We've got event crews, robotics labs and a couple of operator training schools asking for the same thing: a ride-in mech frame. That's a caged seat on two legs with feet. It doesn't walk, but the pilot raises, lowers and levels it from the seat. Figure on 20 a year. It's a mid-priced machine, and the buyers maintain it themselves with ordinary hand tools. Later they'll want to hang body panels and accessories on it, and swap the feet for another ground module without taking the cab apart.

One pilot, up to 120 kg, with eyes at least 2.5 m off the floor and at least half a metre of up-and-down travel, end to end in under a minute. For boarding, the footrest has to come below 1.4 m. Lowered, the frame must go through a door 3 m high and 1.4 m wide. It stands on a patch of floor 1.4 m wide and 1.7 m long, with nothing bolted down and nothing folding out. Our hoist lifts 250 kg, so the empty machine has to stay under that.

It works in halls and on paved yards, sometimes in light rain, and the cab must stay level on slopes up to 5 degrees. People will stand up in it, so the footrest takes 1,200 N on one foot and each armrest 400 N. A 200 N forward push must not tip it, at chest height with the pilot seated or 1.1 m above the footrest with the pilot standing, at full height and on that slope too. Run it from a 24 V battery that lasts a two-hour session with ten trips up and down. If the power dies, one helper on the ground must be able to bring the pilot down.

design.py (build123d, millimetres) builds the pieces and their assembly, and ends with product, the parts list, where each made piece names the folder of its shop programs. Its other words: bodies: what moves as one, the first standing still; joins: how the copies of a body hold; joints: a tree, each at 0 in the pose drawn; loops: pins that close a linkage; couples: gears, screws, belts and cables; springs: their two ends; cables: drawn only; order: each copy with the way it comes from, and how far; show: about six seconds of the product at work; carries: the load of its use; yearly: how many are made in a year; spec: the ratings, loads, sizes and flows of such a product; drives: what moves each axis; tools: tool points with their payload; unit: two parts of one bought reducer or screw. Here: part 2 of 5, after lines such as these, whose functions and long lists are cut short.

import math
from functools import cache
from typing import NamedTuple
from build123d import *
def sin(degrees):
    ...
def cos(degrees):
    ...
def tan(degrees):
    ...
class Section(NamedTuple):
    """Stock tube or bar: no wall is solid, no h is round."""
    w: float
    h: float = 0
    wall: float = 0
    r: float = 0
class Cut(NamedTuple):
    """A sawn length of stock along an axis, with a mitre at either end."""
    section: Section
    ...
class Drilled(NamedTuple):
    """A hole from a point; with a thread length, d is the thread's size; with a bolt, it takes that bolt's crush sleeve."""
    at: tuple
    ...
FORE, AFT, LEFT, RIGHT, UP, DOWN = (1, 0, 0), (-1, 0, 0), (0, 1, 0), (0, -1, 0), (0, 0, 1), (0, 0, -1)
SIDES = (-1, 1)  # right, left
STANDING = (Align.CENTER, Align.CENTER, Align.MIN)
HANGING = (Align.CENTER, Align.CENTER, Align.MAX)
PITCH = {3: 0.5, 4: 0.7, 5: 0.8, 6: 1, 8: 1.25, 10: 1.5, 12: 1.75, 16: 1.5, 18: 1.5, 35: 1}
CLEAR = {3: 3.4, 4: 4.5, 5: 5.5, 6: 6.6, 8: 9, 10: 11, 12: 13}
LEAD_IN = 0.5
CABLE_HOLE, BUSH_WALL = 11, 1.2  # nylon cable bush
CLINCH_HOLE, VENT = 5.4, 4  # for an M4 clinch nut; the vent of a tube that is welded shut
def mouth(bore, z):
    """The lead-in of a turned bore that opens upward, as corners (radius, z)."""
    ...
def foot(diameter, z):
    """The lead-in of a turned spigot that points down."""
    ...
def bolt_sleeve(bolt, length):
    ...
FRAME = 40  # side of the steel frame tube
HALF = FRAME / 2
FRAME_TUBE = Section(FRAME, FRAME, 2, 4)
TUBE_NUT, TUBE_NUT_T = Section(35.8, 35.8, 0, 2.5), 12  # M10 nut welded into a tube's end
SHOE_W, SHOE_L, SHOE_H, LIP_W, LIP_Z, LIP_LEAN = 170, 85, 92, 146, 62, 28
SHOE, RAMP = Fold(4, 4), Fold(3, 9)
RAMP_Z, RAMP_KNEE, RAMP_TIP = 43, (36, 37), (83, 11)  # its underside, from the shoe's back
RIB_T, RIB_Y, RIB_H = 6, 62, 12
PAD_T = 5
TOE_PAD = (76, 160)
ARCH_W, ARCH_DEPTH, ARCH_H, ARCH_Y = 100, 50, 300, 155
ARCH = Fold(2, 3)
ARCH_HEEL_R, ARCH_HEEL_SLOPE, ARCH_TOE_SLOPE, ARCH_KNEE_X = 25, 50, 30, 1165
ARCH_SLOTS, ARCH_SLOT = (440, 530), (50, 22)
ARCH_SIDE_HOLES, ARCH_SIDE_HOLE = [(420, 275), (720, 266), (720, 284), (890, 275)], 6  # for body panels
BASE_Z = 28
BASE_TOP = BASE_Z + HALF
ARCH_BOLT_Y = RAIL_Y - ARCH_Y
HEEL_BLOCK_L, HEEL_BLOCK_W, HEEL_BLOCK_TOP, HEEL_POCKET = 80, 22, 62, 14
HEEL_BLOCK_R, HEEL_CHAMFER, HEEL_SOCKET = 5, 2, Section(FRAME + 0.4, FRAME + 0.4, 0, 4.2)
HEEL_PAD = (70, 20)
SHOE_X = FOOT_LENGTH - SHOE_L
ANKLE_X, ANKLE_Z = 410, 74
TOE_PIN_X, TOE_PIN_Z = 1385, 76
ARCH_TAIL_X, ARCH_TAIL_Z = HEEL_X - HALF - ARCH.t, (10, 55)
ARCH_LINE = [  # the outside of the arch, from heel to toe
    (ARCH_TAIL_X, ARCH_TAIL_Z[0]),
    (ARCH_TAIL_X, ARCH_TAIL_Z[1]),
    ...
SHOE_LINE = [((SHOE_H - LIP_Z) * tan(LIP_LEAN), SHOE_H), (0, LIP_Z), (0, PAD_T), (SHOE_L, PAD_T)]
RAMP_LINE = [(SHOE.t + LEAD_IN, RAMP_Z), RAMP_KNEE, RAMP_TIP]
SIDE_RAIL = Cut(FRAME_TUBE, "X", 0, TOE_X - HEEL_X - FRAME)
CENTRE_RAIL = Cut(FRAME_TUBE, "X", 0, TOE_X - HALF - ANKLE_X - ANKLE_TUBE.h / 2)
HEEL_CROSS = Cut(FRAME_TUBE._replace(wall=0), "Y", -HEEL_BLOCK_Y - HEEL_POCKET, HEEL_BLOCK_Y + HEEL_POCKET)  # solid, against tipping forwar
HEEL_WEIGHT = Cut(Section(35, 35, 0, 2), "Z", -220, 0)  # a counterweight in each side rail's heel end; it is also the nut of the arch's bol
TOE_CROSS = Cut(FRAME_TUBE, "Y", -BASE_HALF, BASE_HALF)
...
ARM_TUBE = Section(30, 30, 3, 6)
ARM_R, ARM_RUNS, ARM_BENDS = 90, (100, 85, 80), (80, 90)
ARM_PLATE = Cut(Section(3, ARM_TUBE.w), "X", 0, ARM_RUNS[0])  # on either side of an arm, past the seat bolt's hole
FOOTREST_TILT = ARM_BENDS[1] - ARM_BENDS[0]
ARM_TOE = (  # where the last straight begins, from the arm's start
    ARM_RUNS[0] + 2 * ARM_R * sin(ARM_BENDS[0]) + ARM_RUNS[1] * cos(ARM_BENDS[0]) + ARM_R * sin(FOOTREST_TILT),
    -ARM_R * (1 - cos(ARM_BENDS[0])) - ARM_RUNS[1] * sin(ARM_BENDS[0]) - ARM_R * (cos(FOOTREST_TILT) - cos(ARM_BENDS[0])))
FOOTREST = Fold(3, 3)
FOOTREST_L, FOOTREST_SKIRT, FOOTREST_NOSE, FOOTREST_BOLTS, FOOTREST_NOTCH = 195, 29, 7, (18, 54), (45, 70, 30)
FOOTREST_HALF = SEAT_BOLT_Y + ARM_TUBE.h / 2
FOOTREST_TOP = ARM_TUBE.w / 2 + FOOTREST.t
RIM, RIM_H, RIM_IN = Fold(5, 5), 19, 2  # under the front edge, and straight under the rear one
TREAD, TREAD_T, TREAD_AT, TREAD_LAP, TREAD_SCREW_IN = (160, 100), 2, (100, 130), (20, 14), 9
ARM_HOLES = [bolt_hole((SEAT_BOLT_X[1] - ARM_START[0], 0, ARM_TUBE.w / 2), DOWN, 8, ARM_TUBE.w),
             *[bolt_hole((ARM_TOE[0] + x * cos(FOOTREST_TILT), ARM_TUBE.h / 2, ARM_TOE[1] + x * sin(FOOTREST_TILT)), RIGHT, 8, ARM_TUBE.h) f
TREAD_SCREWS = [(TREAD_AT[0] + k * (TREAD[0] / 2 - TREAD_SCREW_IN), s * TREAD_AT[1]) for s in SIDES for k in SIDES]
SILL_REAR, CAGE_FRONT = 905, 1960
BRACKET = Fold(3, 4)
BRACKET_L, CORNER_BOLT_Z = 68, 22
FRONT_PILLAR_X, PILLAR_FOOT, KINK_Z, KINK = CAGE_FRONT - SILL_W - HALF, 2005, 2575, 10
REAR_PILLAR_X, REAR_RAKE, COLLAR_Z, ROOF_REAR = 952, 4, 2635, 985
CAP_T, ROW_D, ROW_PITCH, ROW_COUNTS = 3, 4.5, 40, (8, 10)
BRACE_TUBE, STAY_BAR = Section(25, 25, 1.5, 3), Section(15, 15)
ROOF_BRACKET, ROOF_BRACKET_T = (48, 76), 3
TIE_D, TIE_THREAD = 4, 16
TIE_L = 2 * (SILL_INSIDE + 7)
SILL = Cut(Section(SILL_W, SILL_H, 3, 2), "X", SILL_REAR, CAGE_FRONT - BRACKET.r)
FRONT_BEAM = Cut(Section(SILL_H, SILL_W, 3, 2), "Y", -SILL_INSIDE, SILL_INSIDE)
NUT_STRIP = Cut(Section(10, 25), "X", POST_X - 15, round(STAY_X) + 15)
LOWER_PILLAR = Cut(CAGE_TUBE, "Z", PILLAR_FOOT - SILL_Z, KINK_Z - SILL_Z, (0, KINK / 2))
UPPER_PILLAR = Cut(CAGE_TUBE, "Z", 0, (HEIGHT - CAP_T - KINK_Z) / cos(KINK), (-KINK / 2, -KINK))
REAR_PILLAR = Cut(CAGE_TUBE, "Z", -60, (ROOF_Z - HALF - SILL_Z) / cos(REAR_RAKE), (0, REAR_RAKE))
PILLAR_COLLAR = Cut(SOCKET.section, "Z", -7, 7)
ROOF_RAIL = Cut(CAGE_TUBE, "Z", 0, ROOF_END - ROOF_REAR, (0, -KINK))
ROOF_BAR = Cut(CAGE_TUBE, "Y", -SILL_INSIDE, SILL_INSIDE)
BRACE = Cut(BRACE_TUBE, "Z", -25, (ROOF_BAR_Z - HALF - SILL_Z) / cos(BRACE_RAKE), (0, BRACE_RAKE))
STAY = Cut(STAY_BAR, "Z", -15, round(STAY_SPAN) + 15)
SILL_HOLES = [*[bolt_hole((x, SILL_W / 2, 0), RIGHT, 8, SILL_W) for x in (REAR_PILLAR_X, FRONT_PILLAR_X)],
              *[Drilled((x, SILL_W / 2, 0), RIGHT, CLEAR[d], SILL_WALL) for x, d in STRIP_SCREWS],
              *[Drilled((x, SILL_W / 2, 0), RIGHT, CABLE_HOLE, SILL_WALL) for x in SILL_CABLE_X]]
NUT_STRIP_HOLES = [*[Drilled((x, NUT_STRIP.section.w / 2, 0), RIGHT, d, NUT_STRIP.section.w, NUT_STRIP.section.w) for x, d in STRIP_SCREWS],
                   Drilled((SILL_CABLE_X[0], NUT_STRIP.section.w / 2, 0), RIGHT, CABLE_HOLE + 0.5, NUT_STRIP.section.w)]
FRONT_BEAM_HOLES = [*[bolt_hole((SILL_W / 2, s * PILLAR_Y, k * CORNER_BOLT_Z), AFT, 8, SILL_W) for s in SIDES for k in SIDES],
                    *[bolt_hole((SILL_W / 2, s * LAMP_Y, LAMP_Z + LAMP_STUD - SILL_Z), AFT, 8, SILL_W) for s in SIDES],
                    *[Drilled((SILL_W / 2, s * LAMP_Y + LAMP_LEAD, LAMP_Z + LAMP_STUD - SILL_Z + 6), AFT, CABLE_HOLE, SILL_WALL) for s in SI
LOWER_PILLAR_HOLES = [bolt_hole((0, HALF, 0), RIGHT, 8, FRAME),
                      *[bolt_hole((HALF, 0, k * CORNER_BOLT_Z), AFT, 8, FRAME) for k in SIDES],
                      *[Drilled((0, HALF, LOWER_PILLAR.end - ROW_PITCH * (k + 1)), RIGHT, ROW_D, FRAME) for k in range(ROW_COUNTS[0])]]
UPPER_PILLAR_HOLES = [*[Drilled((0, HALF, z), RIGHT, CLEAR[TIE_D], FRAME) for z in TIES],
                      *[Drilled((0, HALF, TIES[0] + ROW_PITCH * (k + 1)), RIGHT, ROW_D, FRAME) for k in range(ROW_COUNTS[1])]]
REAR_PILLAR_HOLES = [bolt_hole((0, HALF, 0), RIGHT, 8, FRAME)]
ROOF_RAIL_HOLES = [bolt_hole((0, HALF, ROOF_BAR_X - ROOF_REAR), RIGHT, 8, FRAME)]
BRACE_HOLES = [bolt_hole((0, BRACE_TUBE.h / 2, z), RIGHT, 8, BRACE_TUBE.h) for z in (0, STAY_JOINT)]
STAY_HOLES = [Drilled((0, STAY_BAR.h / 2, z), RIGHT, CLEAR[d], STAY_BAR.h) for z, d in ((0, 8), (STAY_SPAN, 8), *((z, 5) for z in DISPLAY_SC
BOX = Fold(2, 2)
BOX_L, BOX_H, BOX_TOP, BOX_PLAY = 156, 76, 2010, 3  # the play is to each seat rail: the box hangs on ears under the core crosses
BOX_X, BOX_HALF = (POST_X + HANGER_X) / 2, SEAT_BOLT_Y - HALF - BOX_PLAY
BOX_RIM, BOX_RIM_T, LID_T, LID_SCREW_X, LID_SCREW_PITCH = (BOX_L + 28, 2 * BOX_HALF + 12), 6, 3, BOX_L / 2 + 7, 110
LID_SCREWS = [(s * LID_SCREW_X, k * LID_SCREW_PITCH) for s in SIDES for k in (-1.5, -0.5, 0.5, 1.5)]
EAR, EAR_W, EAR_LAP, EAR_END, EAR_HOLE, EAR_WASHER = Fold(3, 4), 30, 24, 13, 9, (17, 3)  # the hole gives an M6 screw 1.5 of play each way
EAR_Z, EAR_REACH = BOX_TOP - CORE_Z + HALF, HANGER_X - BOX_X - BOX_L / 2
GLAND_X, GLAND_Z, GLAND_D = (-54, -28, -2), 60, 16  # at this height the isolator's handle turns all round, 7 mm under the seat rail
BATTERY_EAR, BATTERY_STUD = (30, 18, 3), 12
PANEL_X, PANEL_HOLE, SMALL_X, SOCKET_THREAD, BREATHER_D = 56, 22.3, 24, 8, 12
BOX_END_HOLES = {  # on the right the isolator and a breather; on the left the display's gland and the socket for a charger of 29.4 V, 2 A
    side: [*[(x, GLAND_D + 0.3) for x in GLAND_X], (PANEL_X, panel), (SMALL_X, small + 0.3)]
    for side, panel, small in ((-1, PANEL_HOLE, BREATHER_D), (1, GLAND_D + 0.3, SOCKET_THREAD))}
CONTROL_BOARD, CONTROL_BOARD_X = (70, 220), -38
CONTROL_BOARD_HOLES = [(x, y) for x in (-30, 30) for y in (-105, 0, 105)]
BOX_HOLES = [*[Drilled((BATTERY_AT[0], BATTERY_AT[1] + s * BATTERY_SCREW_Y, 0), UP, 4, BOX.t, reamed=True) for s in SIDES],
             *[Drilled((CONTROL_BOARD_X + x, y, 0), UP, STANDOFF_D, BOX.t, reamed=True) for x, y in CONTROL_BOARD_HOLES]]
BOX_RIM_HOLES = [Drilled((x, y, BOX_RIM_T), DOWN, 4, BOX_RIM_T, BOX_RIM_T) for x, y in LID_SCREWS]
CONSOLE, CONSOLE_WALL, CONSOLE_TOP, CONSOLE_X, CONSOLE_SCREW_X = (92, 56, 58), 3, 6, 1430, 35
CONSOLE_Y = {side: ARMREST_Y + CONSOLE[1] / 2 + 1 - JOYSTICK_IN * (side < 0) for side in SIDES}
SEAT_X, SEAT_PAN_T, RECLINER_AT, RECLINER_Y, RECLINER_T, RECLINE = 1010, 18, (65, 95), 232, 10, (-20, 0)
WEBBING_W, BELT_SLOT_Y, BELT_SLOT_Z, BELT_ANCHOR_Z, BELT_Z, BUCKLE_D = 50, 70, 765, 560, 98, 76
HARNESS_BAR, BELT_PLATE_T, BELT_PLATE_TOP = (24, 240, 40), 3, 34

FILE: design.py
HARNESS_HOLES = [Drilled((-HARNESS_BAR[0] / 2, s * BELT_SLOT_Y, BELT_ANCHOR_Z), FORE, 10, 20) for s in SIDES]
LAP_ANCHOR, LAP_SLOPE, LAP_TOP = (140, 24), 62, 132  # in the seat's side plates, behind and under the pilot's hips
LAP_HOLES = [Drilled((LAP_ANCHOR[0], s * (RECLINER_Y + RECLINER_T / 2), LAP_ANCHOR[1]), (0, -s, 0), 10, 14) for s in SIDES]
BUCKLE_X = LAP_ANCHOR[0] + (LAP_TOP - 14 - LAP_ANCHOR[1]) / tan(LAP_SLOPE)


# ================================================================ features that the pieces share
SAW_PLANES = {"X": Plane.YZ, "Y": Plane.ZX, "Z": Plane.XY}


def profile(section):
    with BuildSketch() as sketch:
        for inset, mode in ((0, Mode.ADD), (section.wall, Mode.SUBTRACT))[:2 if section.wall else 1]:
            if not section.h:
                Circle(section.w / 2 - inset, mode=mode)
            elif section.r > inset:
                RectangleRounded(section.w - 2 * inset, section.h - 2 * inset, section.r - inset, mode=mode)
            else:
                Rectangle(section.w - 2 * inset, section.h - 2 * inset, mode=mode)
    return sketch.sketch


def saw(cut):
    """Adds a sawn length of stock to the part in hand."""
    plane, spare = SAW_PLANES[cut.axis], cut.section.w * any(cut.mitres)
    extrude(plane.offset(cut.start - spare) * profile(cut.section), cut.end - cut.start + 2 * spare, dir=plane.z_dir)
    if spare:
        for at, mitre, keep in zip((cut.start, cut.end), cut.mitres, (Keep.TOP, Keep.BOTTOM)):
            split(bisect_by=Plane(plane.z_dir * at, z_dir=plane.z_dir * cos(mitre) - plane.x_dir * sin(mitre)), keep=keep)


def drill(holes):
    """Drills the part in hand; threads are plain, at their major diameter."""
    for hole in holes:
        with Locations(Plane(hole.at, z_dir=hole.way)):
            if hole.thread:
                Cylinder(hole.d / 2, hole.thread, align=STANDING, mode=Mode.SUBTRACT)
            if hole.depth > hole.thread:
                Cylinder(core(hole) / 2, hole.depth, align=STANDING, mode=Mode.SUBTRACT)


def core(hole):
    """The drill for a hole."""
    return round(hole.d - PITCH[hole.d] + 0.01, 1) if hole.thread else hole.d


def sawn(cut, holes=()):
    with BuildPart() as piece:
        saw(cut)
        drill(holes)
    return piece.part


def outline(corners):
    """A sketch through corners (x, y) or (x, y, radius)."""
    with BuildSketch() as sketch:
        Polygon(*[corner[:2] for corner in corners], align=None)
        for x, y, radius in (corner for corner in corners if len(corner) > 2):
            fillet(sketch.vertices().sort_by_distance((x, y, 0))[0], radius)
    return sketch.sketch


def shifted(line, by):
    """The open line parallel to the given one, on its left."""
    ways = [(Vector(b) - Vector(a)).normalized().rotate(Axis.Z, 90) for a, b in zip(line, line[1:])]
    mitres = [(a + b) / (1 + a.dot(b)) for a, b in zip([ways[0], *ways], [*ways, ways[-1]])]
    return [(x + by * m.X, y + by * m.Y) for (x, y), m in zip(line, mitres)]


def folded(line, fold, radii=None):
    """The section of a folded sheet that lies on the left of a line."""
    near, far = list(line), shifted(line, fold.t)
    for k, radius in enumerate(radii or [fold.r] * (len(line) - 2), 1):
        to_left = (Vector(line[k]) - Vector(line[k - 1])).cross(Vector(line[k + 1]) - Vector(line[k])).Z > 0
        near[k] = (*near[k], radius + fold.t * to_left)
        far[k] = (*far[k], radius + fold.t * (not to_left))
    return outline(near + far[::-1])


def octagon(width, corner):
    a, b = width / 2, width / 2 - corner
    return [(a, -b), (a, b), (b, a), (-b, a), (-a, b), (-a, -b), (-b, -a), (b, -a)]


def eye(base, drop, radius):
    """A lug round the origin, on a base below it."""
    with BuildSketch() as sketch:
        reach = math.hypot(base / 2, drop)
        touch = math.degrees(math.acos(radius / reach) - math.atan2(drop, base / 2))
        with BuildLine():
            arc = CenterArc((0, 0), radius, touch, 180 - 2 * touch)
            Polyline(arc @ 1, (-base / 2, -drop), (base / 2, -drop), arc @ 0)
        make_face()
    return sketch.sketch


def turn(corners):
    """Adds a body of revolution about z through corners (radius, z)."""
    revolve(Plane.XZ * outline(corners), Axis.Z)


def ring(outside, bore, z0, z1):
    with BuildPart() as piece:
        turn([(bore / 2, z0), (outside / 2, z0), (outside / 2, z1), (bore / 2, z1)])
    return piece.part


def plate(length, width, thickness, radius):
    """Adds a rounded plate on z = 0 to the part in hand."""
    extrude(profile(Section(length, width, 0, radius)), thickness)


def shaft_flat(diameter, z0, z1):
    """Cuts a flat for a set screw on the +x side."""
    with Locations((diameter / 2, 0, (z0 + z1) / 2)):
        Box(2 * FLAT, diameter, abs(z1 - z0), mode=Mode.SUBTRACT)


# ================================================================ foot
def make_side_rail():
    return sawn(SIDE_RAIL)


def make_centre_rail():
    return sawn(CENTRE_RAIL)


def make_heel_cross():
    return sawn(HEEL_CROSS, HEEL_CROSS_HOLES)


def make_heel_weight():
    return sawn(HEEL_WEIGHT, HEEL_WEIGHT_HOLES)


def make_toe_cross():
    return sawn(TOE_CROSS, TOE_CROSS_HOLES)


def make_ankle_cross():
    return sawn(ANKLE_CROSS, ANKLE_CROSS_HOLES)


def end_nut(section):
    with BuildPart() as nut:
        extrude(profile(section), TUBE_NUT_T, dir=DOWN)
        drill(TUBE_NUT_HOLES)
    return nut.part


def make_tube_nut():
    return end_nut(TUBE_NUT)


def make_ankle_lug():
    with BuildPart() as lug:
        extrude(eye(ANKLE_LUG_BASE, ANKLE_Z - BASE_TOP, ANKLE_LUG_R), LUG_T / 2, both=True)
        drill(ANKLE_LUG_HOLES)
    return lug.part


def make_strut_anchor():
    drop, out = TOE_PIN_Z - BASE_TOP, ANCHOR_INSIDE + ANCHOR.t
    with BuildPart() as anchor:
        extrude(Plane.YZ * folded([(-out, ANCHOR_EAR_R), (-out, -drop), (out, -drop), (out, ANCHOR_EAR_R)], ANCHOR), ANCHOR_L / 2, both=True)
        with BuildSketch(Plane.XZ):
            add(eye(ANCHOR_L, drop - ANCHOR.t - ANCHOR.r - 2, ANCHOR_EAR_R - 1))
            with Locations((0, -drop)):
                Rectangle(ANCHOR_L, ANCHOR.t + ANCHOR.r + 2, align=(Align.CENTER, Align.MIN))
        extrude(amount=out, both=True, mode=Mode.INTERSECT)
        drill(ANCHOR_HOLES)
    return anchor.part


def make_anchor_rib():
    return sawn(ANCHOR_RIB)


def make_arch_top():
    with BuildPart() as top:
        extrude(Plane.XZ * folded(ARCH_LINE[::-1], ARCH, (ARCH.r, ARCH_HEEL_R, ARCH.r)), ARCH_W / 2, both=True)
        with BuildSketch(Plane.XY.offset(ARCH_H)):
            with Locations(*[(x, 0) for x in ARCH_SLOTS]):
                SlotOverall(*ARCH_SLOT)
        extrude(amount=-ARCH.t, mode=Mode.SUBTRACT)
        drill([Drilled((ARCH_TAIL_X, s * ARCH_BOLT_Y, BASE_Z), FORE, CLEAR[10], ARCH.t) for s in SIDES])
    return top.part


def make_arch_side():
    _, tail, heel, knee, _ = shifted(ARCH_LINE, -ARCH.t)
    toe = (SHOE_X, ARCH_LINE[-1][1] - ARCH.t / cos(ARCH_TOE_SLOPE))
    _, _, inner_heel, inner_knee, _ = shifted(ARCH_LINE, -ARCH_DEPTH)
    rise = inner_knee[1] - BASE_TOP
    with BuildPart() as side:
        extrude(outline([(tail[0], BASE_TOP), (inner_heel[0] - rise / tan(ARCH_HEEL_SLOPE), BASE_TOP), (*inner_heel, ARCH.r), (*inner_knee, ARCH.r),
                         (inner_knee[0] + rise / tan(ARCH_TOE_SLOPE), BASE_TOP), (toe[0], BASE_TOP), toe,
                         (*knee, ARCH.r), (*heel, ARCH_HEEL_R), (*tail, ARCH.r)]), ARCH.t / 2, both=True)
        with Locations(*ARCH_SIDE_HOLES):
            Hole(ARCH_SIDE_HOLE / 2)
    return side.part


def make_toe_shoe():
    with BuildPart() as shoe:
        extrude(Plane.XZ * folded(SHOE_LINE, SHOE), SHOE_W / 2, both=True)
        with BuildSketch(Plane.YZ):  # the lip is narrower than the sole
            Polygon((SHOE_W / 2, RAMP_Z + RAMP.t), (SHOE_W / 2, SHOE_H + SHOE.t), (LIP_W / 2, SHOE_H + SHOE.t), (LIP_W / 2, LIP_Z - 2 * SHOE.t), align=None)
            mirror(about=Plane.YZ)
        extrude(amount=SHOE_L, mode=Mode.SUBTRACT)
        drill([Drilled((0, k * ARCH_BOLT_Y, BASE_Z), FORE, CLEAR[10], SHOE.t) for k in (-1, 0, 1)])
    return shoe.part


def make_toe_ramp():
    with BuildPart() as ramp:
        extrude(Plane.XZ * folded(RAMP_LINE, RAMP), SHOE_W / 2, both=True)
    return ramp.part


def make_shoe_cheek():
    relief, sole = SHOE.r + 1, PAD_T + SHOE.t  # the relief clears the shoe's bend
    with BuildPart() as cheek:
        extrude(outline([(SHOE.t + relief, sole), (RAMP_TIP[0], sole), RAMP_TIP, (*RAMP_KNEE, RAMP.r), RAMP_LINE[0], (SHOE.t, RAMP_Z), (SHOE.t, sole + relief)]), RAMP.t / 2, both=True)
    return cheek.part


def make_shoe_rib():
    root, knee, tip = shifted(RAMP_LINE, RAMP.t)
    toe = Vector(tip) + (Vector(knee) - Vector(tip)).normalized() * RIB_T
    with BuildPart() as rib:
        extrude(outline([root, (*knee, RAMP.r + RAMP.t), (toe.X, toe.Y), (toe.X, toe.Y + RIB_H / 3), (knee[0] + RIB_H, knee[1] + RIB_H / 2, RAMP.r), (root[0], root[1] + RIB_H / 2)]), RIB_T / 2, both=True)
    return rib.part


def make_toe_pad():
    with BuildPart() as pad:
        plate(*TOE_PAD, PAD_T, 6)
    return pad.part


def make_heel_pad():
    with BuildPart() as pad:
        plate(*HEEL_PAD, PAD_T, 4)
    return pad.part


def make_heel_block():
    """z points outboard and y up; the origin lies on the heel cross's axis."""
    low, high = PAD_T - BASE_Z, HEEL_BLOCK_TOP - BASE_Z
    with BuildPart() as block:
        with BuildSketch():
            with Locations((0, (low + high) / 2)):
                RectangleRounded(HEEL_BLOCK_L, high - low, HEEL_BLOCK_R)
        extrude(amount=HEEL_BLOCK_W)
        chamfer(block.faces().sort_by(Axis.Z)[-1].edges(), HEEL_CHAMFER)
        extrude(profile(HEEL_SOCKET), HEEL_POCKET, mode=Mode.SUBTRACT)
        drill([Drilled((0, 0, 0), UP, CLEAR[10], HEEL_BLOCK_W)])
    return block.part


# ================================================================ leg
def shin_outline():
    side, plug = LEG / 2, SHIN_PLUG / 2
    half = [(side, SLEEVE_FOOT, SHIN_R), (plug, SLEEVE_FOOT + SHIN_R), (plug, SHIN_TOP - SHIN_CORNER), (plug - SHIN_CORNER, SHIN_TOP)]
    with BuildSketch() as sketch:
        add(outline([(side, 0), *half, *[(-x, *rest) for x, *rest in half[::-1]], (-side, 0)]))
        Circle(side)
    return Plane.XZ * sketch.sketch


def make_shin():
    with BuildPart() as shin:
        extrude(shin_outline(), SHIN_PLUG / 2, both=True)
        with Locations(*[(0, s * LEG, SLEEVE_FOOT) for s in SIDES]):  # below the sleeve it is as slim as the inner leg
            Box(SHIN_PLUG, LEG, SLEEVE_FOOT + LEG, align=HANGING, mode=Mode.SUBTRACT)
        drill([Drilled((0, LEG / 2, 0), RIGHT, ANKLE_BUSH_D, LEG), *SHIN_HOLES, *CLIP_HOLES, SHIN_DOWEL_HOLE])
    return shin.part


def yoke_slot():
    """The slot that the yoke's neck runs in, open at the bottom."""
    start = SLEEVE_FOOT - 2 * YOKE_SLOT_W
    return Plane.XZ * Pos(0, (start + YOKE_SLOT_TOP) / 2) * profile(Section(YOKE_SLOT_W, YOKE_SLOT_TOP - start, 0, YOKE_SLOT_R))


def sleeve_windows():
    return [Plane.XZ * Pos(0, z) * profile(Section(width, length, 0, WINDOW_R)) for z, length, width in SLEEVE_WINDOWS]


def make_sleeve():
    with BuildPart() as sleeve:
        saw(SLEEVE)
        extrude(yoke_slot(), SLEEVE_W, dir=RIGHT, mode=Mode.SUBTRACT)
        for window in sleeve_windows():
            extrude(window, SLEEVE_W, dir=LEFT, mode=Mode.SUBTRACT)
        drill(SLEEVE_HOLES)
    return sleeve.part


def hatch_opening():
    return Plane.YZ * Pos(0, HATCH_Z) * profile(Section(*HATCH_OPENING[::-1], 0, WINDOW_R + 2))


def jack_housing(side):
    with BuildPart() as housing:
        saw(JACK_HOUSING)
        extrude(yoke_slot(), SLEEVE_W, dir=LEFT, mode=Mode.SUBTRACT)
        extrude(hatch_opening(), SLEEVE_W, dir=(side, 0, 0), mode=Mode.SUBTRACT)
        drill(sum(housing_holes(side).values(), []))
    return housing.part


def make_jack_housing():
    return jack_housing(-1)


def make_left_jack_housing():
    return jack_housing(1)


def hatch_plate(thickness):
    with BuildPart() as piece:
        plate(*HATCH, thickness, 4)
        with Locations(*HATCH_SCREWS):
            Hole(CLEAR[4] / 2)
    return piece.part


def make_hatch():
    return hatch_plate(HATCH_T)


def make_hatch_gasket():
    return hatch_plate(GASKET_T)


def make_conduit():
    return sawn(CONDUIT, CONDUIT_HOLES)


def make_strut_lug():
    with BuildPart() as lug:
        extrude(eye(STRUT_LUG_BASE, STRUT_PIN[0] - SLEEVE_W / 2, STRUT_LUG_R), LUG_T / 2, both=True)
        drill(STRUT_LUG_HOLES)
    return lug.part


def window_cover(cover):
    with BuildPart() as piece:
        plate(cover[1], cover[2], COVER_T, 4)
        with Locations(*[(z - cover[0], 0) for z in cover_screws(cover)]):
            Hole(CLEAR[4] / 2)
    return piece.part


def make_short_cover():
    return window_cover(SHORT_COVER)


def make_long_cover():
    return window_cover(LONG_COVER)


def make_window_guard():
    """Its holes are a size up, as it grows more with heat than the sleeve."""
    with BuildPart() as guard:
        plate(GUARD[1], GUARD[2], GUARD_T, 4)
        with Locations(*[(z - GUARD[0], 0) for z in GUARD_SCREWS]):
            Hole(CLEAR[5] / 2)
    return guard.part


def make_inner_leg():
    return sawn(INNER_LEG, INNER_LEG_HOLES)


def make_crush_sleeve():
    return sawn(CRUSH_SLEEVE)


@cache
def make_wear_pad():
    """Two buttons sit in holes of the tube that carries the pad, and keep it in line; screw heads pass through the groove."""
    with BuildPart() as pad:
        plate(WEAR_PAD_W, WEAR_PAD_L, WEAR_PAD_T, WEAR_PAD_R)
        with Locations(*[(0, y) for y in BUTTONS]):
            Cylinder(BUTTON_FIT / 2, BUTTON_H, align=HANGING)
        with Locations((0, 0, WEAR_PAD_T)):
            Box(PAD_GROOVE[0], WEAR_PAD_L, PAD_GROOVE[1], align=HANGING, mode=Mode.SUBTRACT)
    return pad.part


def make_mouth_wiper():
    with BuildPart() as wiper:
        with BuildSketch():
            RectangleRounded(SLEEVE_W - 1, SLEEVE_W - 1, 2)
            RectangleRounded(LEG - 2 * WIPER_BITE, LEG - 2 * WIPER_BITE, INNER_LEG.section.r - WIPER_BITE, mode=Mode.SUBTRACT)
            with Locations(*[(0, s * LEG / 2) for s in SIDES]):
                RectangleRounded(PAD_GROOVE[0], 2 * PAD_GROOVE[1], 1, mode=Mode.SUBTRACT)
        extrude(amount=WIPER_T)
    return wiper.part


def yoke_outline():
    a, b, neck = YOKE_W / 2, YOKE_W / 2 - YOKE_CORNER, NECK_W / 2
    half = [(a, a, 2), (a, -a, 2), (neck, -a, NECK_R), (neck, JACK_Y + a - 1, NECK_R), (b + 1, JACK_Y + a - 1), (a, JACK_Y + b), (a, JACK_Y - b), (b, JACK_Y - a)]
    return outline(half + [(-x, *rest) for x, *rest in half[::-1]])


def make_yoke():
    """The inner leg stands on z = 0, over the spigot; the jack's nut carries the other end."""
    with BuildPart() as yoke:
        extrude(yoke_outline(), YOKE_H, dir=DOWN)
        extrude(profile(SPIGOT), SPIGOT_H)
        chamfer(yoke.faces().sort_by(Axis.Z)[-1].edges(), 2 * LEAD_IN)
        with Locations((0, JACK_Y, 0)):
            Hole(NUT_SEAT_D / 2)
        Hole(YOKE_CABLE_D / 2)
        drill(YOKE_HOLES)
    return yoke.part

def make_bearing_block():
    with BuildPart() as block:
        extrude(outline(octagon(BLOCK_W, BLOCK_CORNER)), BEARING_BLOCK_H)
        Cylinder(BUFFER_D / 2, STOP_BOSS, align=HANGING)
        with Locations(*CONDUITS):
            Hole(CONDUIT_SEAT / 2)
        with Locations((0, 0, BEARING_BLOCK_H)):
            CounterBoreHole(BUFFER_BORE / 2, BEARING_D / 2, BEARING_W + BEARING_SUNK)
            Hole(BLOCK_BORE / 2, BEARING_W + BEARING_SUNK + BLOCK_RELIEF)  # clears the inner ring
            Cone(BEARING_D / 2, BEARING_D / 2 + LEAD_IN, LEAD_IN, align=HANGING, mode=Mode.SUBTRACT)
        with Locations(*MOTOR_BOLTS):
            Hole(CLEAR[5] / 2)
        drill(BEARING_BLOCK_HOLES)
    return block.part


def make_steady_block():
    with BuildPart() as block:
        extrude(outline(octagon(BLOCK_W, BLOCK_CORNER)), STEADY_H, dir=DOWN)
        Cylinder(BUFFER_D / 2, STOP_BOSS, align=STANDING)
        Cylinder(BUFFER_BORE / 2, STOP_BOSS, align=STANDING, mode=Mode.SUBTRACT)
        with Locations(*CONDUITS):
            Hole(CONDUIT_SEAT / 2)
        Hole(EYE_BUSH_D / 2)
        Cone(EYE_BUSH_D / 2, EYE_BUSH_D / 2 + LEAD_IN, LEAD_IN, align=HANGING, mode=Mode.SUBTRACT)
        drill(STEADY_BLOCK_HOLES + MITRE_HOLES)
    return block.part


def make_motor_spacer():
    """Its spigot holds the bearing's outer ring down; the recess centres the gearbox."""
    with BuildPart() as spacer:
        turn(SPACER_OUTSIDE + SPACER_INSIDE)
        drill(SPACER_HOLES)
    return spacer.part


def make_jack_coupling():
    with BuildPart() as coupling:
        turn([(LEG_COUPLING_D / 2, 0), (LEG_COUPLING_D / 2, LEG_COUPLING_L), *LEG_COUPLING_INSIDE])
        drill(LEG_COUPLING_HOLES)
    return coupling.part


def make_buffer():
    """Polyurethane, 95 Shore A."""
    return ring(BUFFER_D, BUFFER_BORE, 0, BUFFER_T)


def make_top_buffer():
    return ring(STRUT_BUFFER_D, TOP_BUFFER[0], 0, TOP_BUFFER[1])


def make_end_buffer():
    return ring(STRUT_BUFFER_D, END_BUFFER[0], 0, END_BUFFER[1])


def make_cable_clamp():
    """Drawn against the inner leg's wall, it pinches the trunk cable in its groove."""
    with BuildPart() as clamp:
        Box(*CLAMP, align=(Align.CENTER, Align.MAX, Align.CENTER))
        with Locations((CLAMP_GROOVE[0], 0, 0)):
            Box(*CLAMP_GROOVE[1:], CLAMP[2], align=(Align.CENTER, Align.MAX, Align.CENTER), mode=Mode.SUBTRACT)
        drill(CLAMP_HOLES)
    return clamp.part


def make_board_tray():
    """Its foot closes the bottom of the jack housing, and its roof keeps grease and drips off the board."""
    back = -JACK_BORE / 2
    with BuildPart() as tray:
        extrude(Plane.YZ * folded([(back + TRAY_ROOF, TRAY_L), (back, TRAY_L), (back, 0), (JACK_BORE / 2 - 1, 0)], TRAY), TRAY_W / 2, both=True)
        drill([*TRAY_HOLES, Drilled((*TRAY_GLAND, 0), UP, TRAY_GLAND_D + 0.3, TRAY.t)])
    return tray.part


def board(size, holes):
    with BuildPart() as piece:
        plate(*size, BOARD_T, BOARD_CORNER)
        with Locations(*holes):
            Hole(BOARD_HOLE / 2)
    return piece.part


def make_leg_board():
    return board(LEG_BOARD, LEG_BOARD_HOLES)


def make_crank_arm():
    return sawn(CRANK_ARM, CRANK_ARM_HOLES)


def make_crank_key():
    with BuildPart() as key:
        hexagon(WINDER_HEX, 0, CRANK_KEY_L)
    return key.part


def make_crank_bar():
    return sawn(CRANK_BAR, CRANK_BAR_HOLES)


# ================================================================ strut
def make_strut_head():
    with BuildPart() as head:
        turn([(0, -HEAD_END), *HEAD_SPIGOT, *HEAD_NOSE[::-1], (0, HEAD_NOSE[0][1])])
        with Locations(*[(0, s * (EYE_W + EYE_D) / 2, -HEAD_FLANGE) for s in SIDES]):
            Box(EYE_D, EYE_D, 2 * EYE_D, align=STANDING, mode=Mode.SUBTRACT)
        drill(STRUT_HEAD_HOLES)
    return head.part


def make_strut_barrel():
    with BuildPart() as barrel:
        saw(BARREL)
        chamfer(barrel.edges().filter_by(GeomType.CIRCLE).group_by(Axis.Z)[0].sort_by(SortBy.RADIUS)[-1], BARREL_CHAMFER)
        drill(BARREL_HOLES)
    return barrel.part


def make_thrust_carrier():
    """Hangs under the strut's gearbox; a thrust bearing sits on each side of its web."""
    with BuildPart() as carrier:
        turn([*foot(BARREL_FIT, -CARRIER_L), (BARREL_FIT / 2, 0), *CARRIER_INSIDE])
        drill(CARRIER_HOLES + CARRIER_SINKS)
    return carrier.part


def make_strut_coupling():
    with BuildPart() as coupling:
        turn([(STRUT_SHAFT_D / 2, 0), (STRUT_COUPLING_D / 2, 0), (STRUT_COUPLING_D / 2, STRUT_COUPLING_L), *mouth(STRUT_SHAFT_D, STRUT_COUPLING_L)])
        drill(STRUT_COUPLING_HOLES)
    return coupling.part


def make_piston():
    """Holds the strut's nuts above, and screws onto the rod below (M18 x 1.5)."""
    with BuildPart() as piston:
        turn([*foot(BARREL_FIT, -PISTON_L), (BARREL_FIT / 2, -LEAD_IN), (BARREL_FIT / 2 - LEAD_IN, 0), *PISTON_INSIDE])
        drill(PISTON_HOLES)
    return piston.part


def make_strut_rod():
    with BuildPart() as rod:
        saw(ROD)
        Cylinder(ROD_GROUND_D / 2, ROD_L, align=HANGING, mode=Mode.INTERSECT)
        chamfer(rod.edges().filter_by(GeomType.CIRCLE).group_by(SortBy.RADIUS)[-1], 2 * LEAD_IN)
    return rod.part


def make_knuckle():
    """The strut's gland: it screws onto the barrel, and carries the rod's guide bush and scraper. The origin is the ball's centre."""
    with BuildPart() as knuckle:
        Sphere(KNUCKLE_R)
        Cylinder(KNUCKLE_NECK_D / 2, KNUCKLE_TOP, align=STANDING)
        chamfer(knuckle.faces().sort_by(Axis.Z)[-1].edges(), KNUCKLE_CHAMFER)
        split(bisect_by=Plane.XY.offset(KNUCKLE_FOOT))
        drill([Drilled((0, 0, KNUCKLE_TOP), DOWN, KNUCKLE_BORE, KNUCKLE_TOP - KNUCKLE_THREAD[1]), Drilled((0, 0, KNUCKLE_SEAT), UP, KNUCKLE_BORE, KNUCKLE_RELIEF),
               Drilled((0, 0, KNUCKLE_TOP), DOWN, BARREL.section.w, KNUCKLE_TOP - KNUCKLE_SEAT), Drilled((0, 0, KNUCKLE_FOOT), UP, GUIDE_D, KNUCKLE_TOP - KNUCKLE_FOOT),
               Drilled((0, 0, KNUCKLE_FOOT), UP, SCRAPER_D, SCRAPER_T), *KNUCKLE_HOLES])
    return knuckle.part


def make_toe_bar():
    return sawn(TOE_BAR, TOE_BAR_HOLES)


# ================================================================ core frame
def make_hip_socket():
    return sawn(SOCKET, SOCKET_HOLES)


def make_hip_cap():
    with BuildPart() as cap:
        plate(SOCKET.section.w - 1, SOCKET.section.h - 1, CAP_T, SOCKET.section.r)
    return cap.part


def make_hip_plate():
    """The origin is the sill bolt in the post."""
    root, rear, front = (x - POST_X for x in HIP_TONGUE[:3])
    span, top, edge = HANGER_X - POST_X, HIP_TONGUE[3] - SILL_Z, SILL_H / 2
    with BuildPart() as piece:
        with BuildSketch():
            add(outline([(-HALF - 6, -edge - 8, 4), (span + HALF + 6, -edge - 8, 4), (span + HALF + 6, edge, 4), (front, edge, 5), (front, top, 10), (rear, top, 10), (root - 20, edge, 10), (-HALF - 6, edge, 4)]))
        extrude(amount=HIP_PLATE_T / 2, both=True)
        drill(HIP_PLATE_HOLES)
    return piece.part


def make_post():
    return sawn(POST, POST_HOLES)


def make_hanger():
    return sawn(HANGER, HANGER_HOLES)


def make_core_cross():
    return sawn(CORE_CROSS, CORE_CROSS_HOLES)


def make_core_stub():
    return sawn(CORE_STUB)


def make_core_nut():
    return end_nut(CORE_NUT)


def make_seat_rail():
    return sawn(SEAT_RAIL, SEAT_RAIL_HOLES)


def make_footrest_arm():
    with BuildPart() as arm:
        with BuildLine(Plane.XZ) as path:
            Line((0, 0), (ARM_RUNS[0], 0))
            down = CenterArc((ARM_RUNS[0], -ARM_R), ARM_R, 90, -ARM_BENDS[0])
            drop = PolarLine(down @ 1, ARM_RUNS[1], -ARM_BENDS[0])
            TangentArc(drop @ 1, ARM_TOE, tangent=drop % 1)
            PolarLine(ARM_TOE, ARM_RUNS[2], FOOTREST_TILT)
        sweep(Plane.YZ * profile(ARM_TUBE), path.line)
        drill(ARM_HOLES)
    return arm.part


def make_arm_plate():
    return sawn(ARM_PLATE)


def make_footrest():
    """Two pedals in one folded tray; the origin lies on the arms' axis, where their last straight begins."""
    out, low, (inner, outer, deep) = FOOTREST_HALF + FOOTREST.t, FOOTREST_TOP - FOOTREST_SKIRT, FOOTREST_NOTCH
    with BuildPart() as rest:
        extrude(Plane.YZ * folded([(out, low), (out, FOOTREST_TOP), (-out, FOOTREST_TOP), (-out, low)], FOOTREST), FOOTREST_L, dir=FORE)
        with BuildSketch(Plane.XZ):  # the skirts taper to the nose
            Polygon((ARM_RUNS[2], low), (FOOTREST_L, low), (FOOTREST_L, low + FOOTREST_NOSE), align=None)
        extrude(amount=out, both=True, mode=Mode.SUBTRACT)
        with BuildSketch(Plane.XY.offset(FOOTREST_TOP)):
            add(outline([(FOOTREST_L, -outer), (FOOTREST_L, outer), (FOOTREST_L - deep, inner, 10), (FOOTREST_L - deep, -inner, 10)]))
            with Locations(*[(TREAD_AT[0], s * TREAD_AT[1]) for s in SIDES]):
                RectangleRounded(TREAD[0] - 2 * TREAD_LAP[0], TREAD[1] - 2 * TREAD_LAP[1], 8)
        extrude(amount=-FOOTREST.t, mode=Mode.SUBTRACT)
        drill([*[Drilled((x, y, FOOTREST_TOP), DOWN, CLEAR[4], FOOTREST.t) for x, y in TREAD_SCREWS], *[Drilled((x, out, 0), RIGHT, CLEAR[8], 2 * out) for x in FOOTREST_BOLTS]])
    return rest.part


def make_footrest_rim():
    """Follows the notched front edge; z = 0 lies against the tray's underside."""
    (inner, outer, deep), end, front = FOOTREST_NOTCH, FOOTREST_HALF - FOOTREST.r, FOOTREST_L - RIM_IN
    half = [(front - deep, inner + RIM_IN), (front, outer + RIM_IN), (front, end)]
    with BuildPart() as rim:
        extrude(folded([(x, -y) for x, y in half[::-1]] + half, RIM), RIM_H, dir=DOWN)
    return rim.part


def make_footrest_rib():
    """Spans between the arms."""
    with BuildPart() as rib:
        Box(RIM.t, 2 * (FOOTREST_HALF - ARM_TUBE.h - 1), RIM_H, align=(Align.MIN, Align.CENTER, Align.MAX))
    return rib.part


def make_tread_plate():
    with BuildPart() as tread:
        plate(*TREAD, TREAD_T, 10)
        with GridLocations(TREAD[0] - 2 * TREAD_SCREW_IN, 0, 2, 1):
            Hole(CLEAR[4] / 2)
    return tread.part


def armrest(console_y):
    """Of the left hand. The origin lies on the post's outer face, at the lower bolt."""
    low, top = (z - ARMREST_BOLTS[0] for z in ARMREST_Z)
    web, end, inner = ARMREST_WEB_END - POST_X, ARMREST_END - POST_X, ARMREST_Y - POST_Y - HALF
    console, start, notch = (CONSOLE_X - POST_X, console_y - POST_Y - HALF), HALF + 10, top - ARMREST.t - ARMREST.r - 2
    shelf, near, root = CONSOLE[1] + 2, console[1] - CONSOLE[1] / 2 - 1, web - CONSOLE[0]
    with BuildPart() as rest:
        extrude(Plane.YZ.offset(start) * folded([(ARMREST.t, notch), (ARMREST.t, top), (inner, top)], ARMREST), web - start, dir=FORE)
        with BuildSketch(Plane.XZ):
            add(outline([(-HALF, low, 6), (web / 2, low), (web, low + 14), (web, notch), (HALF, notch, 4), (HALF, POST_TOP - ARMREST_BOLTS[0], 8), (-HALF, POST_TOP - ARMREST_BOLTS[0], 8)]))
            with Locations(*[(0, z - ARMREST_BOLTS[0]) for z in ARMREST_BOLTS]):
                Circle(CLEAR[8] / 2, mode=Mode.SUBTRACT)
        extrude(amount=-ARMREST.t)
        with BuildSketch(Plane.XY.offset(top)):
            add(outline([(root, inner), (web, near), (end, near, 10), (end, near + shelf, 10), (web, inner + shelf), (root, inner + shelf)]))
            with Locations(console):
                Circle(CABLE_HOLE / 2, mode=Mode.SUBTRACT)
                with GridLocations(2 * CONSOLE_SCREW_X, 0, 2, 1):
                    Circle(CLEAR[4] / 2, mode=Mode.SUBTRACT)
        extrude(amount=-ARMREST.t)
    return rest.part


def make_left_armrest():
    return armrest(CONSOLE_Y[1])


def make_right_armrest():
    with BuildPart() as rest:
        add(mirror(armrest(CONSOLE_Y[-1]), Plane.XZ, mode=Mode.PRIVATE))
    return rest.part


def make_console():
    """Takes one 22 mm panel device: the joystick on the right, the stop button on the left."""
    length, width, height = CONSOLE
    with BuildPart() as console:
        plate(length, width, height, 12)
        fillet(console.faces().sort_by(Axis.Z)[-1].edges(), 5)
        with BuildSketch():
            RectangleRounded(length - 2 * CONSOLE_WALL, width - 2 * CONSOLE_WALL, 12 - CONSOLE_WALL)
            with Locations(*[(s * (CONSOLE_SCREW_X + 5), 0) for s in SIDES]):
                SlotOverall(20, 10, mode=Mode.SUBTRACT)
        extrude(amount=height - CONSOLE_TOP, mode=Mode.SUBTRACT)
        drill([Drilled((0, 0, height), DOWN, PANEL_HOLE, CONSOLE_TOP), *[Drilled((s * CONSOLE_SCREW_X, 0, 0), UP, 3.2, 16) for s in SIDES]])
    return console.part


# ================================================================ cage
def make_sill():
    return sawn(SILL, SILL_HOLES)


def make_nut_strip():
    return sawn(NUT_STRIP, NUT_STRIP_HOLES)


def make_front_beam():
    return sawn(FRONT_BEAM, FRONT_BEAM_HOLES)


def angle_bracket(side_leg, end_leg, holes):
    """Wraps an upright corner that lies on the z axis; the legs run along -x and +y."""
    with BuildPart() as bracket:
        extrude(folded([(-side_leg, -BRACKET.t), (BRACKET.t, -BRACKET.t), (BRACKET.t, end_leg)], BRACKET), SILL_H / 2, both=True)
        fillet(bracket.edges().filter_by(Axis.Y).group_by(Axis.X)[0] + bracket.edges().filter_by(Axis.X).group_by(Axis.Y)[-1], 3)
        drill(holes)
    return bracket.part


def make_corner_bracket():
    return angle_bracket(BRACKET_L, BRACKET_L, [Drilled((FRONT_PILLAR_X - CAGE_FRONT, 0, 0), RIGHT, CLEAR[8], BRACKET.t),
                                                *[Drilled((0, SILL_W + HALF, k * CORNER_BOLT_Z), FORE, CLEAR[8], BRACKET.t) for k in SIDES]])


def make_end_bracket():
    return angle_bracket(BRACKET_L, SILL_W, [Drilled((SILL_REAR - BRACKET.r - REAR_PILLAR_X, 0, 0), RIGHT, CLEAR[8], BRACKET.t)])


def make_lower_pillar():
    return sawn(LOWER_PILLAR, LOWER_PILLAR_HOLES)


def make_upper_pillar():
    return sawn(UPPER_PILLAR, UPPER_PILLAR_HOLES)


def make_pillar_cap():
    with BuildPart() as cap:
        plate(FRAME - 1, FRAME - 1, CAP_T, FRAME_TUBE.r)
    return cap.part


def make_rear_pillar():
    return sawn(REAR_PILLAR, REAR_PILLAR_HOLES)


def make_pillar_collar():
    return sawn(PILLAR_COLLAR)


def make_roof_rail():
    return sawn(ROOF_RAIL, ROOF_RAIL_HOLES)


def make_roof_bar():
    return sawn(ROOF_BAR)


def make_roof_bracket():
    with BuildPart() as bracket:
        plate(*ROOF_BRACKET, ROOF_BRACKET_T, 6)
        with Locations((0, HALF + 4), (0, -HALF + 4)):  # the lower hole vents the bar
            Hole(CLEAR[8] / 2)
    return bracket.part


def make_brace():
    return sawn(BRACE, BRACE_HOLES)


def make_stay():
    return sawn(STAY, STAY_HOLES)


def make_tie():
    return sawn(Cut(Section(TIE_D), "Y", -TIE_L / 2, TIE_L / 2))


# ================================================================ crush sleeves
def make_frame_sleeve_m10():
    return sawn(bolt_sleeve(10, FRAME))


def make_frame_sleeve_m8():
    return sawn(bolt_sleeve(8, FRAME))


def make_arm_sleeve_m8():
    return sawn(bolt_sleeve(8, ARM_TUBE.w))


def make_beam_sleeve_m8():
    return sawn(bolt_sleeve(8, SILL_W))


def make_brace_sleeve_m8():
    return sawn(bolt_sleeve(8, BRACE_TUBE.h))


# ================================================================ box under the seat
def make_box():
    """Roof and long walls; an end plate is welded on at each end, and the rim on all three."""
    long = BOX_L / 2
    with BuildPart() as box:
        extrude(Plane.XZ * folded([(-long, BOX_H), (-long, 0), (long, 0), (long, BOX_H)], BOX), BOX_HALF - BOX.t, both=True)
        drill(BOX_HOLES)
    return box.part


def box_end(side):
    long, bend = BOX_L / 2, BOX.t + BOX.r
    with BuildPart() as end:
        extrude(outline([(-long, BOX_H), (-long, 0, bend), (long, 0, bend), (long, BOX_H)]), BOX.t / 2, both=True)
        for x, d in BOX_END_HOLES[side]:
            with Locations((x, GLAND_Z)):
                Hole(d / 2)
    return end.part


def make_right_box_end():
    return box_end(-1)


def make_left_box_end():
    return box_end(1)


def box_frame(thickness):
    """Adds the frame round the box's opening."""
    plate(*BOX_RIM, thickness, 6)
    extrude(profile(Section(BOX_L - 2 * BOX.t, 2 * (BOX_HALF - BOX.t), 0, 1)), thickness, mode=Mode.SUBTRACT)

def make_box_rim():
    with BuildPart() as rim:
        box_frame(BOX_RIM_T)
        drill(BOX_RIM_HOLES)
    return rim.part


def make_box_gasket():
    with BuildPart() as gasket:
        box_frame(GASKET_T)
        with Locations(*LID_SCREWS):
            Hole(CLEAR[4] / 2)
    return gasket.part


def make_box_ear():
    """x = 0 lies on the box's wall, and z = 0 under the core cross."""
    with BuildPart() as ear:
        extrude(Plane.XZ * folded([(0, EAR_LAP), (0, 0), (EAR_REACH + EAR_END, 0)], EAR), EAR_W / 2, both=True)
        drill([Drilled((EAR_REACH, 0, 0), UP, EAR_HOLE, EAR.t)])
    return ear.part


def make_box_lid():
    with BuildPart() as lid:
        plate(*BOX_RIM, LID_T, 6)
        with Locations(*LID_SCREWS):
            Hole(CLEAR[4] / 2)
    return lid.part


def make_control_board():
    return board(CONTROL_BOARD, CONTROL_BOARD_HOLES)


# ================================================================ standard parts
def shank(d, length):
    tip = min(0.12 * d, 0.6)
    turn([(0, 0), (0, -length), (d / 2 - tip, -length), (d / 2, tip - length), (d / 2, 0)])


def hexagon(across, z, height, mode=Mode.ADD):
    with BuildSketch(Plane.XY.offset(z)) as sketch:
        RegularPolygon(across / 2, 6, major_radius=False)
    extrude(sketch.sketch, height, mode=mode)


@cache
def cap_screw(d, length):  # ISO 4762
    head, key = {3: (5.5, 2.5), 4: (7, 3), 5: (8.5, 4), 6: (10, 5), 8: (13, 6), 10: (16, 8), 12: (18, 10)}[d]
    with BuildPart() as screw:
        shank(d, length)
        turn([(0, 0), (head / 2, 0), (head / 2, 0.9 * d), (head / 2 - 0.1 * d, d), (0, d)])
        hexagon(key, d, -0.55 * d, Mode.SUBTRACT)
    return screw.part


@cache
def button_screw(d, length):  # ISO 7380
    head, key = {3: (5.7, 2), 4: (7.6, 2.5), 5: (9.5, 3), 6: (10.5, 4), 8: (14, 5), 10: (17.5, 6)}[d]
    high = 0.55 * d
    with BuildPart() as screw:
        shank(d, length)
        turn([(0, 0), (head / 2, 0), (head / 2, 0.15 * high), (0.45 * head, 0.4 * high), (0.34 * head, 0.77 * high), (0.21 * head, high), (0, high)])
        hexagon(key, high, -0.6 * high, Mode.SUBTRACT)
    return screw.part


HEXAGONS = {4: 7, 8: 13, 10: 16, 12: 18, 18: 27}


@cache
def hex_bolt(d, length):  # ISO 4017
    with BuildPart() as bolt:
        shank(d, length)
        hexagon(HEXAGONS[d], 0, {8: 5.3, 10: 6.4}[d])
    return bolt.part


@cache
def set_screw(d, length):  # ISO 4026
    with BuildPart() as screw:
        shank(d, length)
        hexagon(d / 2, 0, -0.39 * length, Mode.SUBTRACT)
    return screw.part


@cache
def lock_nut(d):  # ISO 10511
    flats, high = {4: (3.2, 5), 8: (6.8, 9.2), 10: (8.4, 11.4)}[d]
    with BuildPart() as nut:
        hexagon(HEXAGONS[d], 0, flats)
        turn([(0, flats), (0.47 * HEXAGONS[d], flats), (0.4 * HEXAGONS[d], high), (0, high)])
        Hole(d / 2)
    return nut.part


def thin_nut(d):  # ISO 4035
    with BuildPart() as nut:
        hexagon(HEXAGONS[d], 0, d / 2)
        Hole(d / 2)
    return nut.part


def make_bearing_nut():  # GUK M12 x 1
    with BuildPart() as nut:
        add(ring(BEARING_NUT_D, BEARING_BORE, 0, BEARING_NUT_H))
        with PolarLocations(BEARING_NUT_D / 2, 4):
            Box(3, 3, BEARING_NUT_H, align=STANDING, mode=Mode.SUBTRACT)
    return nut.part


def weld_nut(d):  # DIN 929
    with BuildPart() as nut:
        hexagon(HEXAGONS[d] + 1, 0, 0.8 * d)
        Hole(d / 2)
    return nut.part


def make_toe_pin():
    with BuildPart() as screw:
        shank(10, TOE_SHOULDER + TOE_THREAD)
        Cylinder(EYE_PIN / 2 - 0.02, TOE_SHOULDER, align=HANGING)
        hexagon(17, 0, 6.4)
    return screw.part


def make_crank_pin():
    """Its shoulder seats on z = 0."""
    with BuildPart() as screw:
        shank(6, CRANK_PIN_THREAD)
        turn([(0, 0), (CRANK_PIN / 2, 0), (CRANK_PIN / 2, CRANK_PIN_L), (6.5, CRANK_PIN_L), (6.5, CRANK_PIN_L + 5.5), (0, CRANK_PIN_L + 5.5)])
        hexagon(4, CRANK_PIN_L + 5.5, -3.3, Mode.SUBTRACT)
    return screw.part


def dowel(length):  # ISO 2338
    return ring(DOWEL_D, 0, 0, length)


def make_console_screw():
    with BuildPart() as screw:
        turn([(0, -16), (0.4, -16), (2.1, -12.6), (2.1, 0), (4, 0), (4, 2), (2.7, 3.4), (0, 3.4)])
    return screw.part


def flanged_bush(bore, outside, length, flange, thick):
    with BuildPart() as bush:
        turn([(bore / 2 + 0.02, thick), (flange / 2, thick), (flange / 2, 0), (outside / 2, 0), (outside / 2, thick + LEAD_IN - length),
              (outside / 2 - LEAD_IN / 2, thick - length), (bore / 2 + 0.02, thick - length)])
    return bush.part


@cache
def make_eye_bush():
    return flanged_bush(EYE_PIN, EYE_BUSH_D, EYE_BUSH_L, EYE_FLANGE_D, EYE_FLANGE_T)


def cable_bush(hole, length):
    """Lines a hole that a cable passes."""
    return flanged_bush(hole - 2 * BUSH_WALL, hole + 0.04, length + BUSH_WALL, hole + 2.5, BUSH_WALL)


def make_hole_plug():
    """Its slit skirt snaps behind the jack housing's wall; the short kind, which clears the jack's drive."""
    skirt, behind = PORT_HOLE / 2 - 0.15, -JACK_WALL - 0.2
    with BuildPart() as plug:
        turn([(0, BUSH_WALL), (skirt + 1.9, BUSH_WALL), (skirt + 1.9, 0), (skirt, 0), (skirt, behind), (skirt + 0.5, behind), (skirt - 0.3, behind - 1.6), (skirt - 0.9, behind - 1.6), (skirt - 0.9, 0), (0, 0)])
        with PolarLocations(0, 2, angular_range=180):
            Box(2 * PORT_HOLE, 1.5, 2 * JACK_WALL, align=HANGING, mode=Mode.SUBTRACT)
    return plug.part


def make_cable_clip():
    """The cable runs along y; the screw goes through both legs."""
    with BuildPart() as clip:
        with BuildSketch(Plane.XZ):
            with Locations((0, CLIP_R)):
                Circle(CLIP_R)
            Rectangle(CLIP_SCREW + 5, 2 * CLIP_T, align=(Align.MIN, Align.MIN))
            with Locations((0, CLIP_R)):
                Circle(TRUNK_D / 2, mode=Mode.SUBTRACT)
        extrude(amount=5, both=True)
        drill([Drilled((CLIP_SCREW, 0, 0), UP, 4.4, 2 * CLIP_T)])
    return clip.part


def make_clinch_nut():  # M4
    with BuildPart() as nut:
        turn([(2, -0.9), (CLINCH_HOLE / 2, -0.9), (CLINCH_HOLE / 2, 0), (3.95, 0), (3.95, 2), (2, 2)])
    return nut.part


def make_blind_standoff():
    with BuildPart() as standoff:
        turn([(0, 0), (STANDOFF_D / 2, 0), (STANDOFF_D / 2, STANDOFF_H), (1.5, STANDOFF_H), (1.5, STANDOFF_H - 4), (0, STANDOFF_H - 4)])
    return standoff.part


def make_battery_stud():  # M4
    with BuildPart() as stud:
        turn([(0, 0), (2, 0), (2, BATTERY_STUD - 0.48), (1.52, BATTERY_STUD), (0, BATTERY_STUD)])
    return stud.part


def make_breather():
    """Its membrane lets air and the cells' gas through, but no water."""
    with BuildPart() as breather:
        hexagon(17, 0, 3)
        turn([(0, -7), (BREATHER_D / 2, -7), (BREATHER_D / 2, 3), (8, 3), (8, 6.5, 1.5), (0, 6.5)])
    return breather.part


def make_charging_socket():  # 5.5 x 2.1 barrel socket
    with BuildPart() as socket:
        turn([(0, -13), (3.25, -13), (3.25, -8), (SOCKET_THREAD / 2, -8), (SOCKET_THREAD / 2, 0), (5, 0), (5, 2), (2.8, 2), (2.8, -8), (0, -8)])
    return socket.part


def tube_plug(tube, edge=1.5, skirt=13):
    """Ribbed plastic plug; the tube's end lies on z = 0 and the tube below."""
    with BuildPart() as plug:
        plate(tube.w, tube.h, PLUG_HEAD, max(tube.r, edge + 0.5))
        fillet(plug.faces().sort_by(Axis.Z)[-1].edges(), edge)
        extrude(profile(Section(tube.w - 2 * tube.wall + 0.06, tube.h - 2 * tube.wall + 0.06, 1.6, max(tube.r - tube.wall, 1))), skirt, dir=DOWN)
    return plug.part


def make_pillar_boot():
    """Soft cap over a pillar's foot."""
    with BuildPart() as boot:
        extrude(Plane.XY.offset(-3) * profile(Section(FRAME + 3.2, FRAME + 3.2, 0, FRAME_TUBE.r + 1.6)), 17)
        fillet(boot.faces().sort_by(Axis.Z)[0].edges(), 2)
        extrude(profile(Section(FRAME - 0.06, FRAME - 0.06, 0, FRAME_TUBE.r)), 14, mode=Mode.SUBTRACT)
    return boot.part


def cable_gland(d):
    """M12 or M16, both of pitch 1.5."""
    across, cap, high = {12: (15, 8.35, 22), 16: (19, 10.6, 25)}[d]
    with BuildPart() as gland:
        hexagon(across, 0, 3.5)
        turn([(0, -8), (d / 2, -8), (d / 2, 0), (0.4 * across, 3.5), (0.4 * across, 5.5), (cap, 5.5), (cap, high - 6), (0.4 * across, high), (0, high)])
        Hole(0.27 * d)
    return gland.part


def gland_nut(d):
    with BuildPart() as nut:
        hexagon(d + 4, 0, 5)
        Hole(d / 2)
    return nut.part


# ================================================================ bought units
def gear_motor(stages, boss_d, boss_h, shaft_d, bolts, thread, deep):
    """The gearbox's face lies on z = 0, and the motor stands above it."""
    with BuildPart() as motor:
        z = 0
        for diameter, length in stages:
            with Locations((0, 0, z)):
                Cylinder(diameter / 2, length, align=STANDING)
            z += length
        Cylinder(boss_d / 2 - 0.02, boss_h, align=HANGING)
        drill([Drilled((0, 0, -boss_h), UP, shaft_d + 0.06, boss_h + 20), *[Drilled((x, y, 0), UP, thread, deep) for x, y in bolts]])
    return motor.part


def motor_shaft(d, length):
    with BuildPart() as shaft:
        turn([(0, 19.9), (0, -length), (d / 2 - LEAD_IN, -length), (d / 2 - 0.01, LEAD_IN - length), (d / 2 - 0.01, 19.9)])
        shaft_flat(d, -length, -length / 4)
    return shaft.part


def make_jack_motor():
    with BuildPart() as motor:
        add(gear_motor(LEG_MOTOR_STAGES, BEARING_D, LEG_BOSS_H, LEG_SHAFT_D, MOTOR_BOLTS, 5, 10))
        drill([BRAKE_HOLE])
    return motor.part


def make_brake_knob():
    """Screws into the brake's release cam through the housing's wall, which lies on z = 0. A quarter turn lets the brake off."""
    reach = SLEEVE_W / 2 + BRAKE_HOLE.at[0]
    with BuildPart() as knob:
        turn([(0, -reach - 8), (3, -reach - 8), (3, -reach), (4.5, -reach), (4.5, 0.5), (11, 0.5), (11, 3), (0, 3)])
        with Locations((0, 0, 3)):
            Box(7, 30, 12, align=STANDING)
        fillet(knob.faces().sort_by(Axis.Z)[-1].edges(), 2)
    return knob.part


def make_mitre_box():
    """Hangs under the steady block; the winding shaft points along y."""
    with BuildPart() as box:
        Box(MITRE_BOX, MITRE_BOX, MITRE_BOX, align=HANGING)
        drill([Drilled((0, 0, 0), DOWN, MITRE_SHAFT_D + 0.06, MITRE_BOX / 2), Drilled((0, WINDER[0] - 0.1, -MITRE_BOX / 2), LEFT, MITRE_SHAFT_D + 0.06, MITRE_BOX),
               *[Drilled((-y, x, 0), DOWN, CLEAR[4], MITRE_BOX) for x, y in MITRE_SCREWS]])
    return box.part


def hexagon_socket(length, depth):
    """A shaft of the mitre gearbox, with its mouth on z = 0 and its gear's pitch cone at the other end."""
    with BuildPart() as shaft:
        Cylinder(MITRE_SHAFT_D / 2, length, align=HANGING)
        chamfer(shaft.faces().sort_by(Axis.Z)[0].edges(), 2)
        hexagon(WINDER_HEX + 0.06, 0, -depth, Mode.SUBTRACT)
    return shaft.part


def make_strut_motor():
    return gear_motor(STRUT_MOTOR_STAGES, STRUT_BOSS_D, STRUT_BOSS_H, STRUT_SHAFT_D, STRUT_BOLTS, 3, 9)


def make_jack_screw():
    """Tr20 x 4 with machined ends; z = 0 is the shoulder under the bearing."""
    low, top, thread = STEADY_TOP + 3 - BEARING_Z, LEG_COUPLING_Z + LEG_COUPLING_L / 2 - 2 - BEARING_Z, BEARING_W + 9
    major, root, seat, journal = JACK_SCREW_D / 2, JACK_SCREW_D / 2 - 2.25, BEARING_BORE / 2, JOURNAL_D / 2 - 0.01
    with BuildPart() as screw:
        turn([(0, low - 21), *foot(BEARING_BORE - 0.04, low - 21), (seat - 0.02, low), (root, low), (major, low + 2), (major, -24), (root, -22), (root, 0),
              (seat, 0), (seat, thread), (journal, thread), (journal, top - LEAD_IN), (journal - LEAD_IN, top), (0, top)])
        shaft_flat(JOURNAL_D, top - 13, top)
        hexagon(WINDER_HEX, low - 21, -14)
    return screw.part


def dogs(width, length, z, mode=Mode.ADD):
    """A tongue or its slot, across a nut's end."""
    with Locations((0, 0, z)):
        Box(width, NUT_FLANGE_D, length, align=HANGING, mode=mode)


def nut_ball(mode):
    with Locations((0, 0, -NUT_SEAT_R)):
        Sphere(NUT_SEAT_R, rotation=(90, 0, 0), mode=mode)


def make_jack_nut():
    """z = 0 is the yoke's underside."""
    with BuildPart() as nut:
        dogs(DOG_W, DOG_L, -NUT_FLANGE_T)
        Cylinder(NUT_FLANGE_D / 2 - 1, NUT_FLANGE_T + DOG_L, align=HANGING, mode=Mode.INTERSECT)
        Cylinder(NUT_FLANGE_D / 2, NUT_FLANGE_T, align=HANGING)
        nut_ball(Mode.INTERSECT)
        with Locations((0, 0, YOKE_H)):
            Cylinder(NUT_D / 2, YOKE_H + NUT_FLANGE_T, align=HANGING)
        Hole(JACK_SCREW_D / 2 + 0.05)
        with BuildSketch(Plane.YZ), Locations((0, YOKE_H + NUT_DOWEL_Z)):
            SlotOverall(DOWEL_D + 2 * NUT_FLOAT, DOWEL_D + 0.4)
        extrude(amount=NUT_D, both=True, mode=Mode.SUBTRACT)
    return nut.part
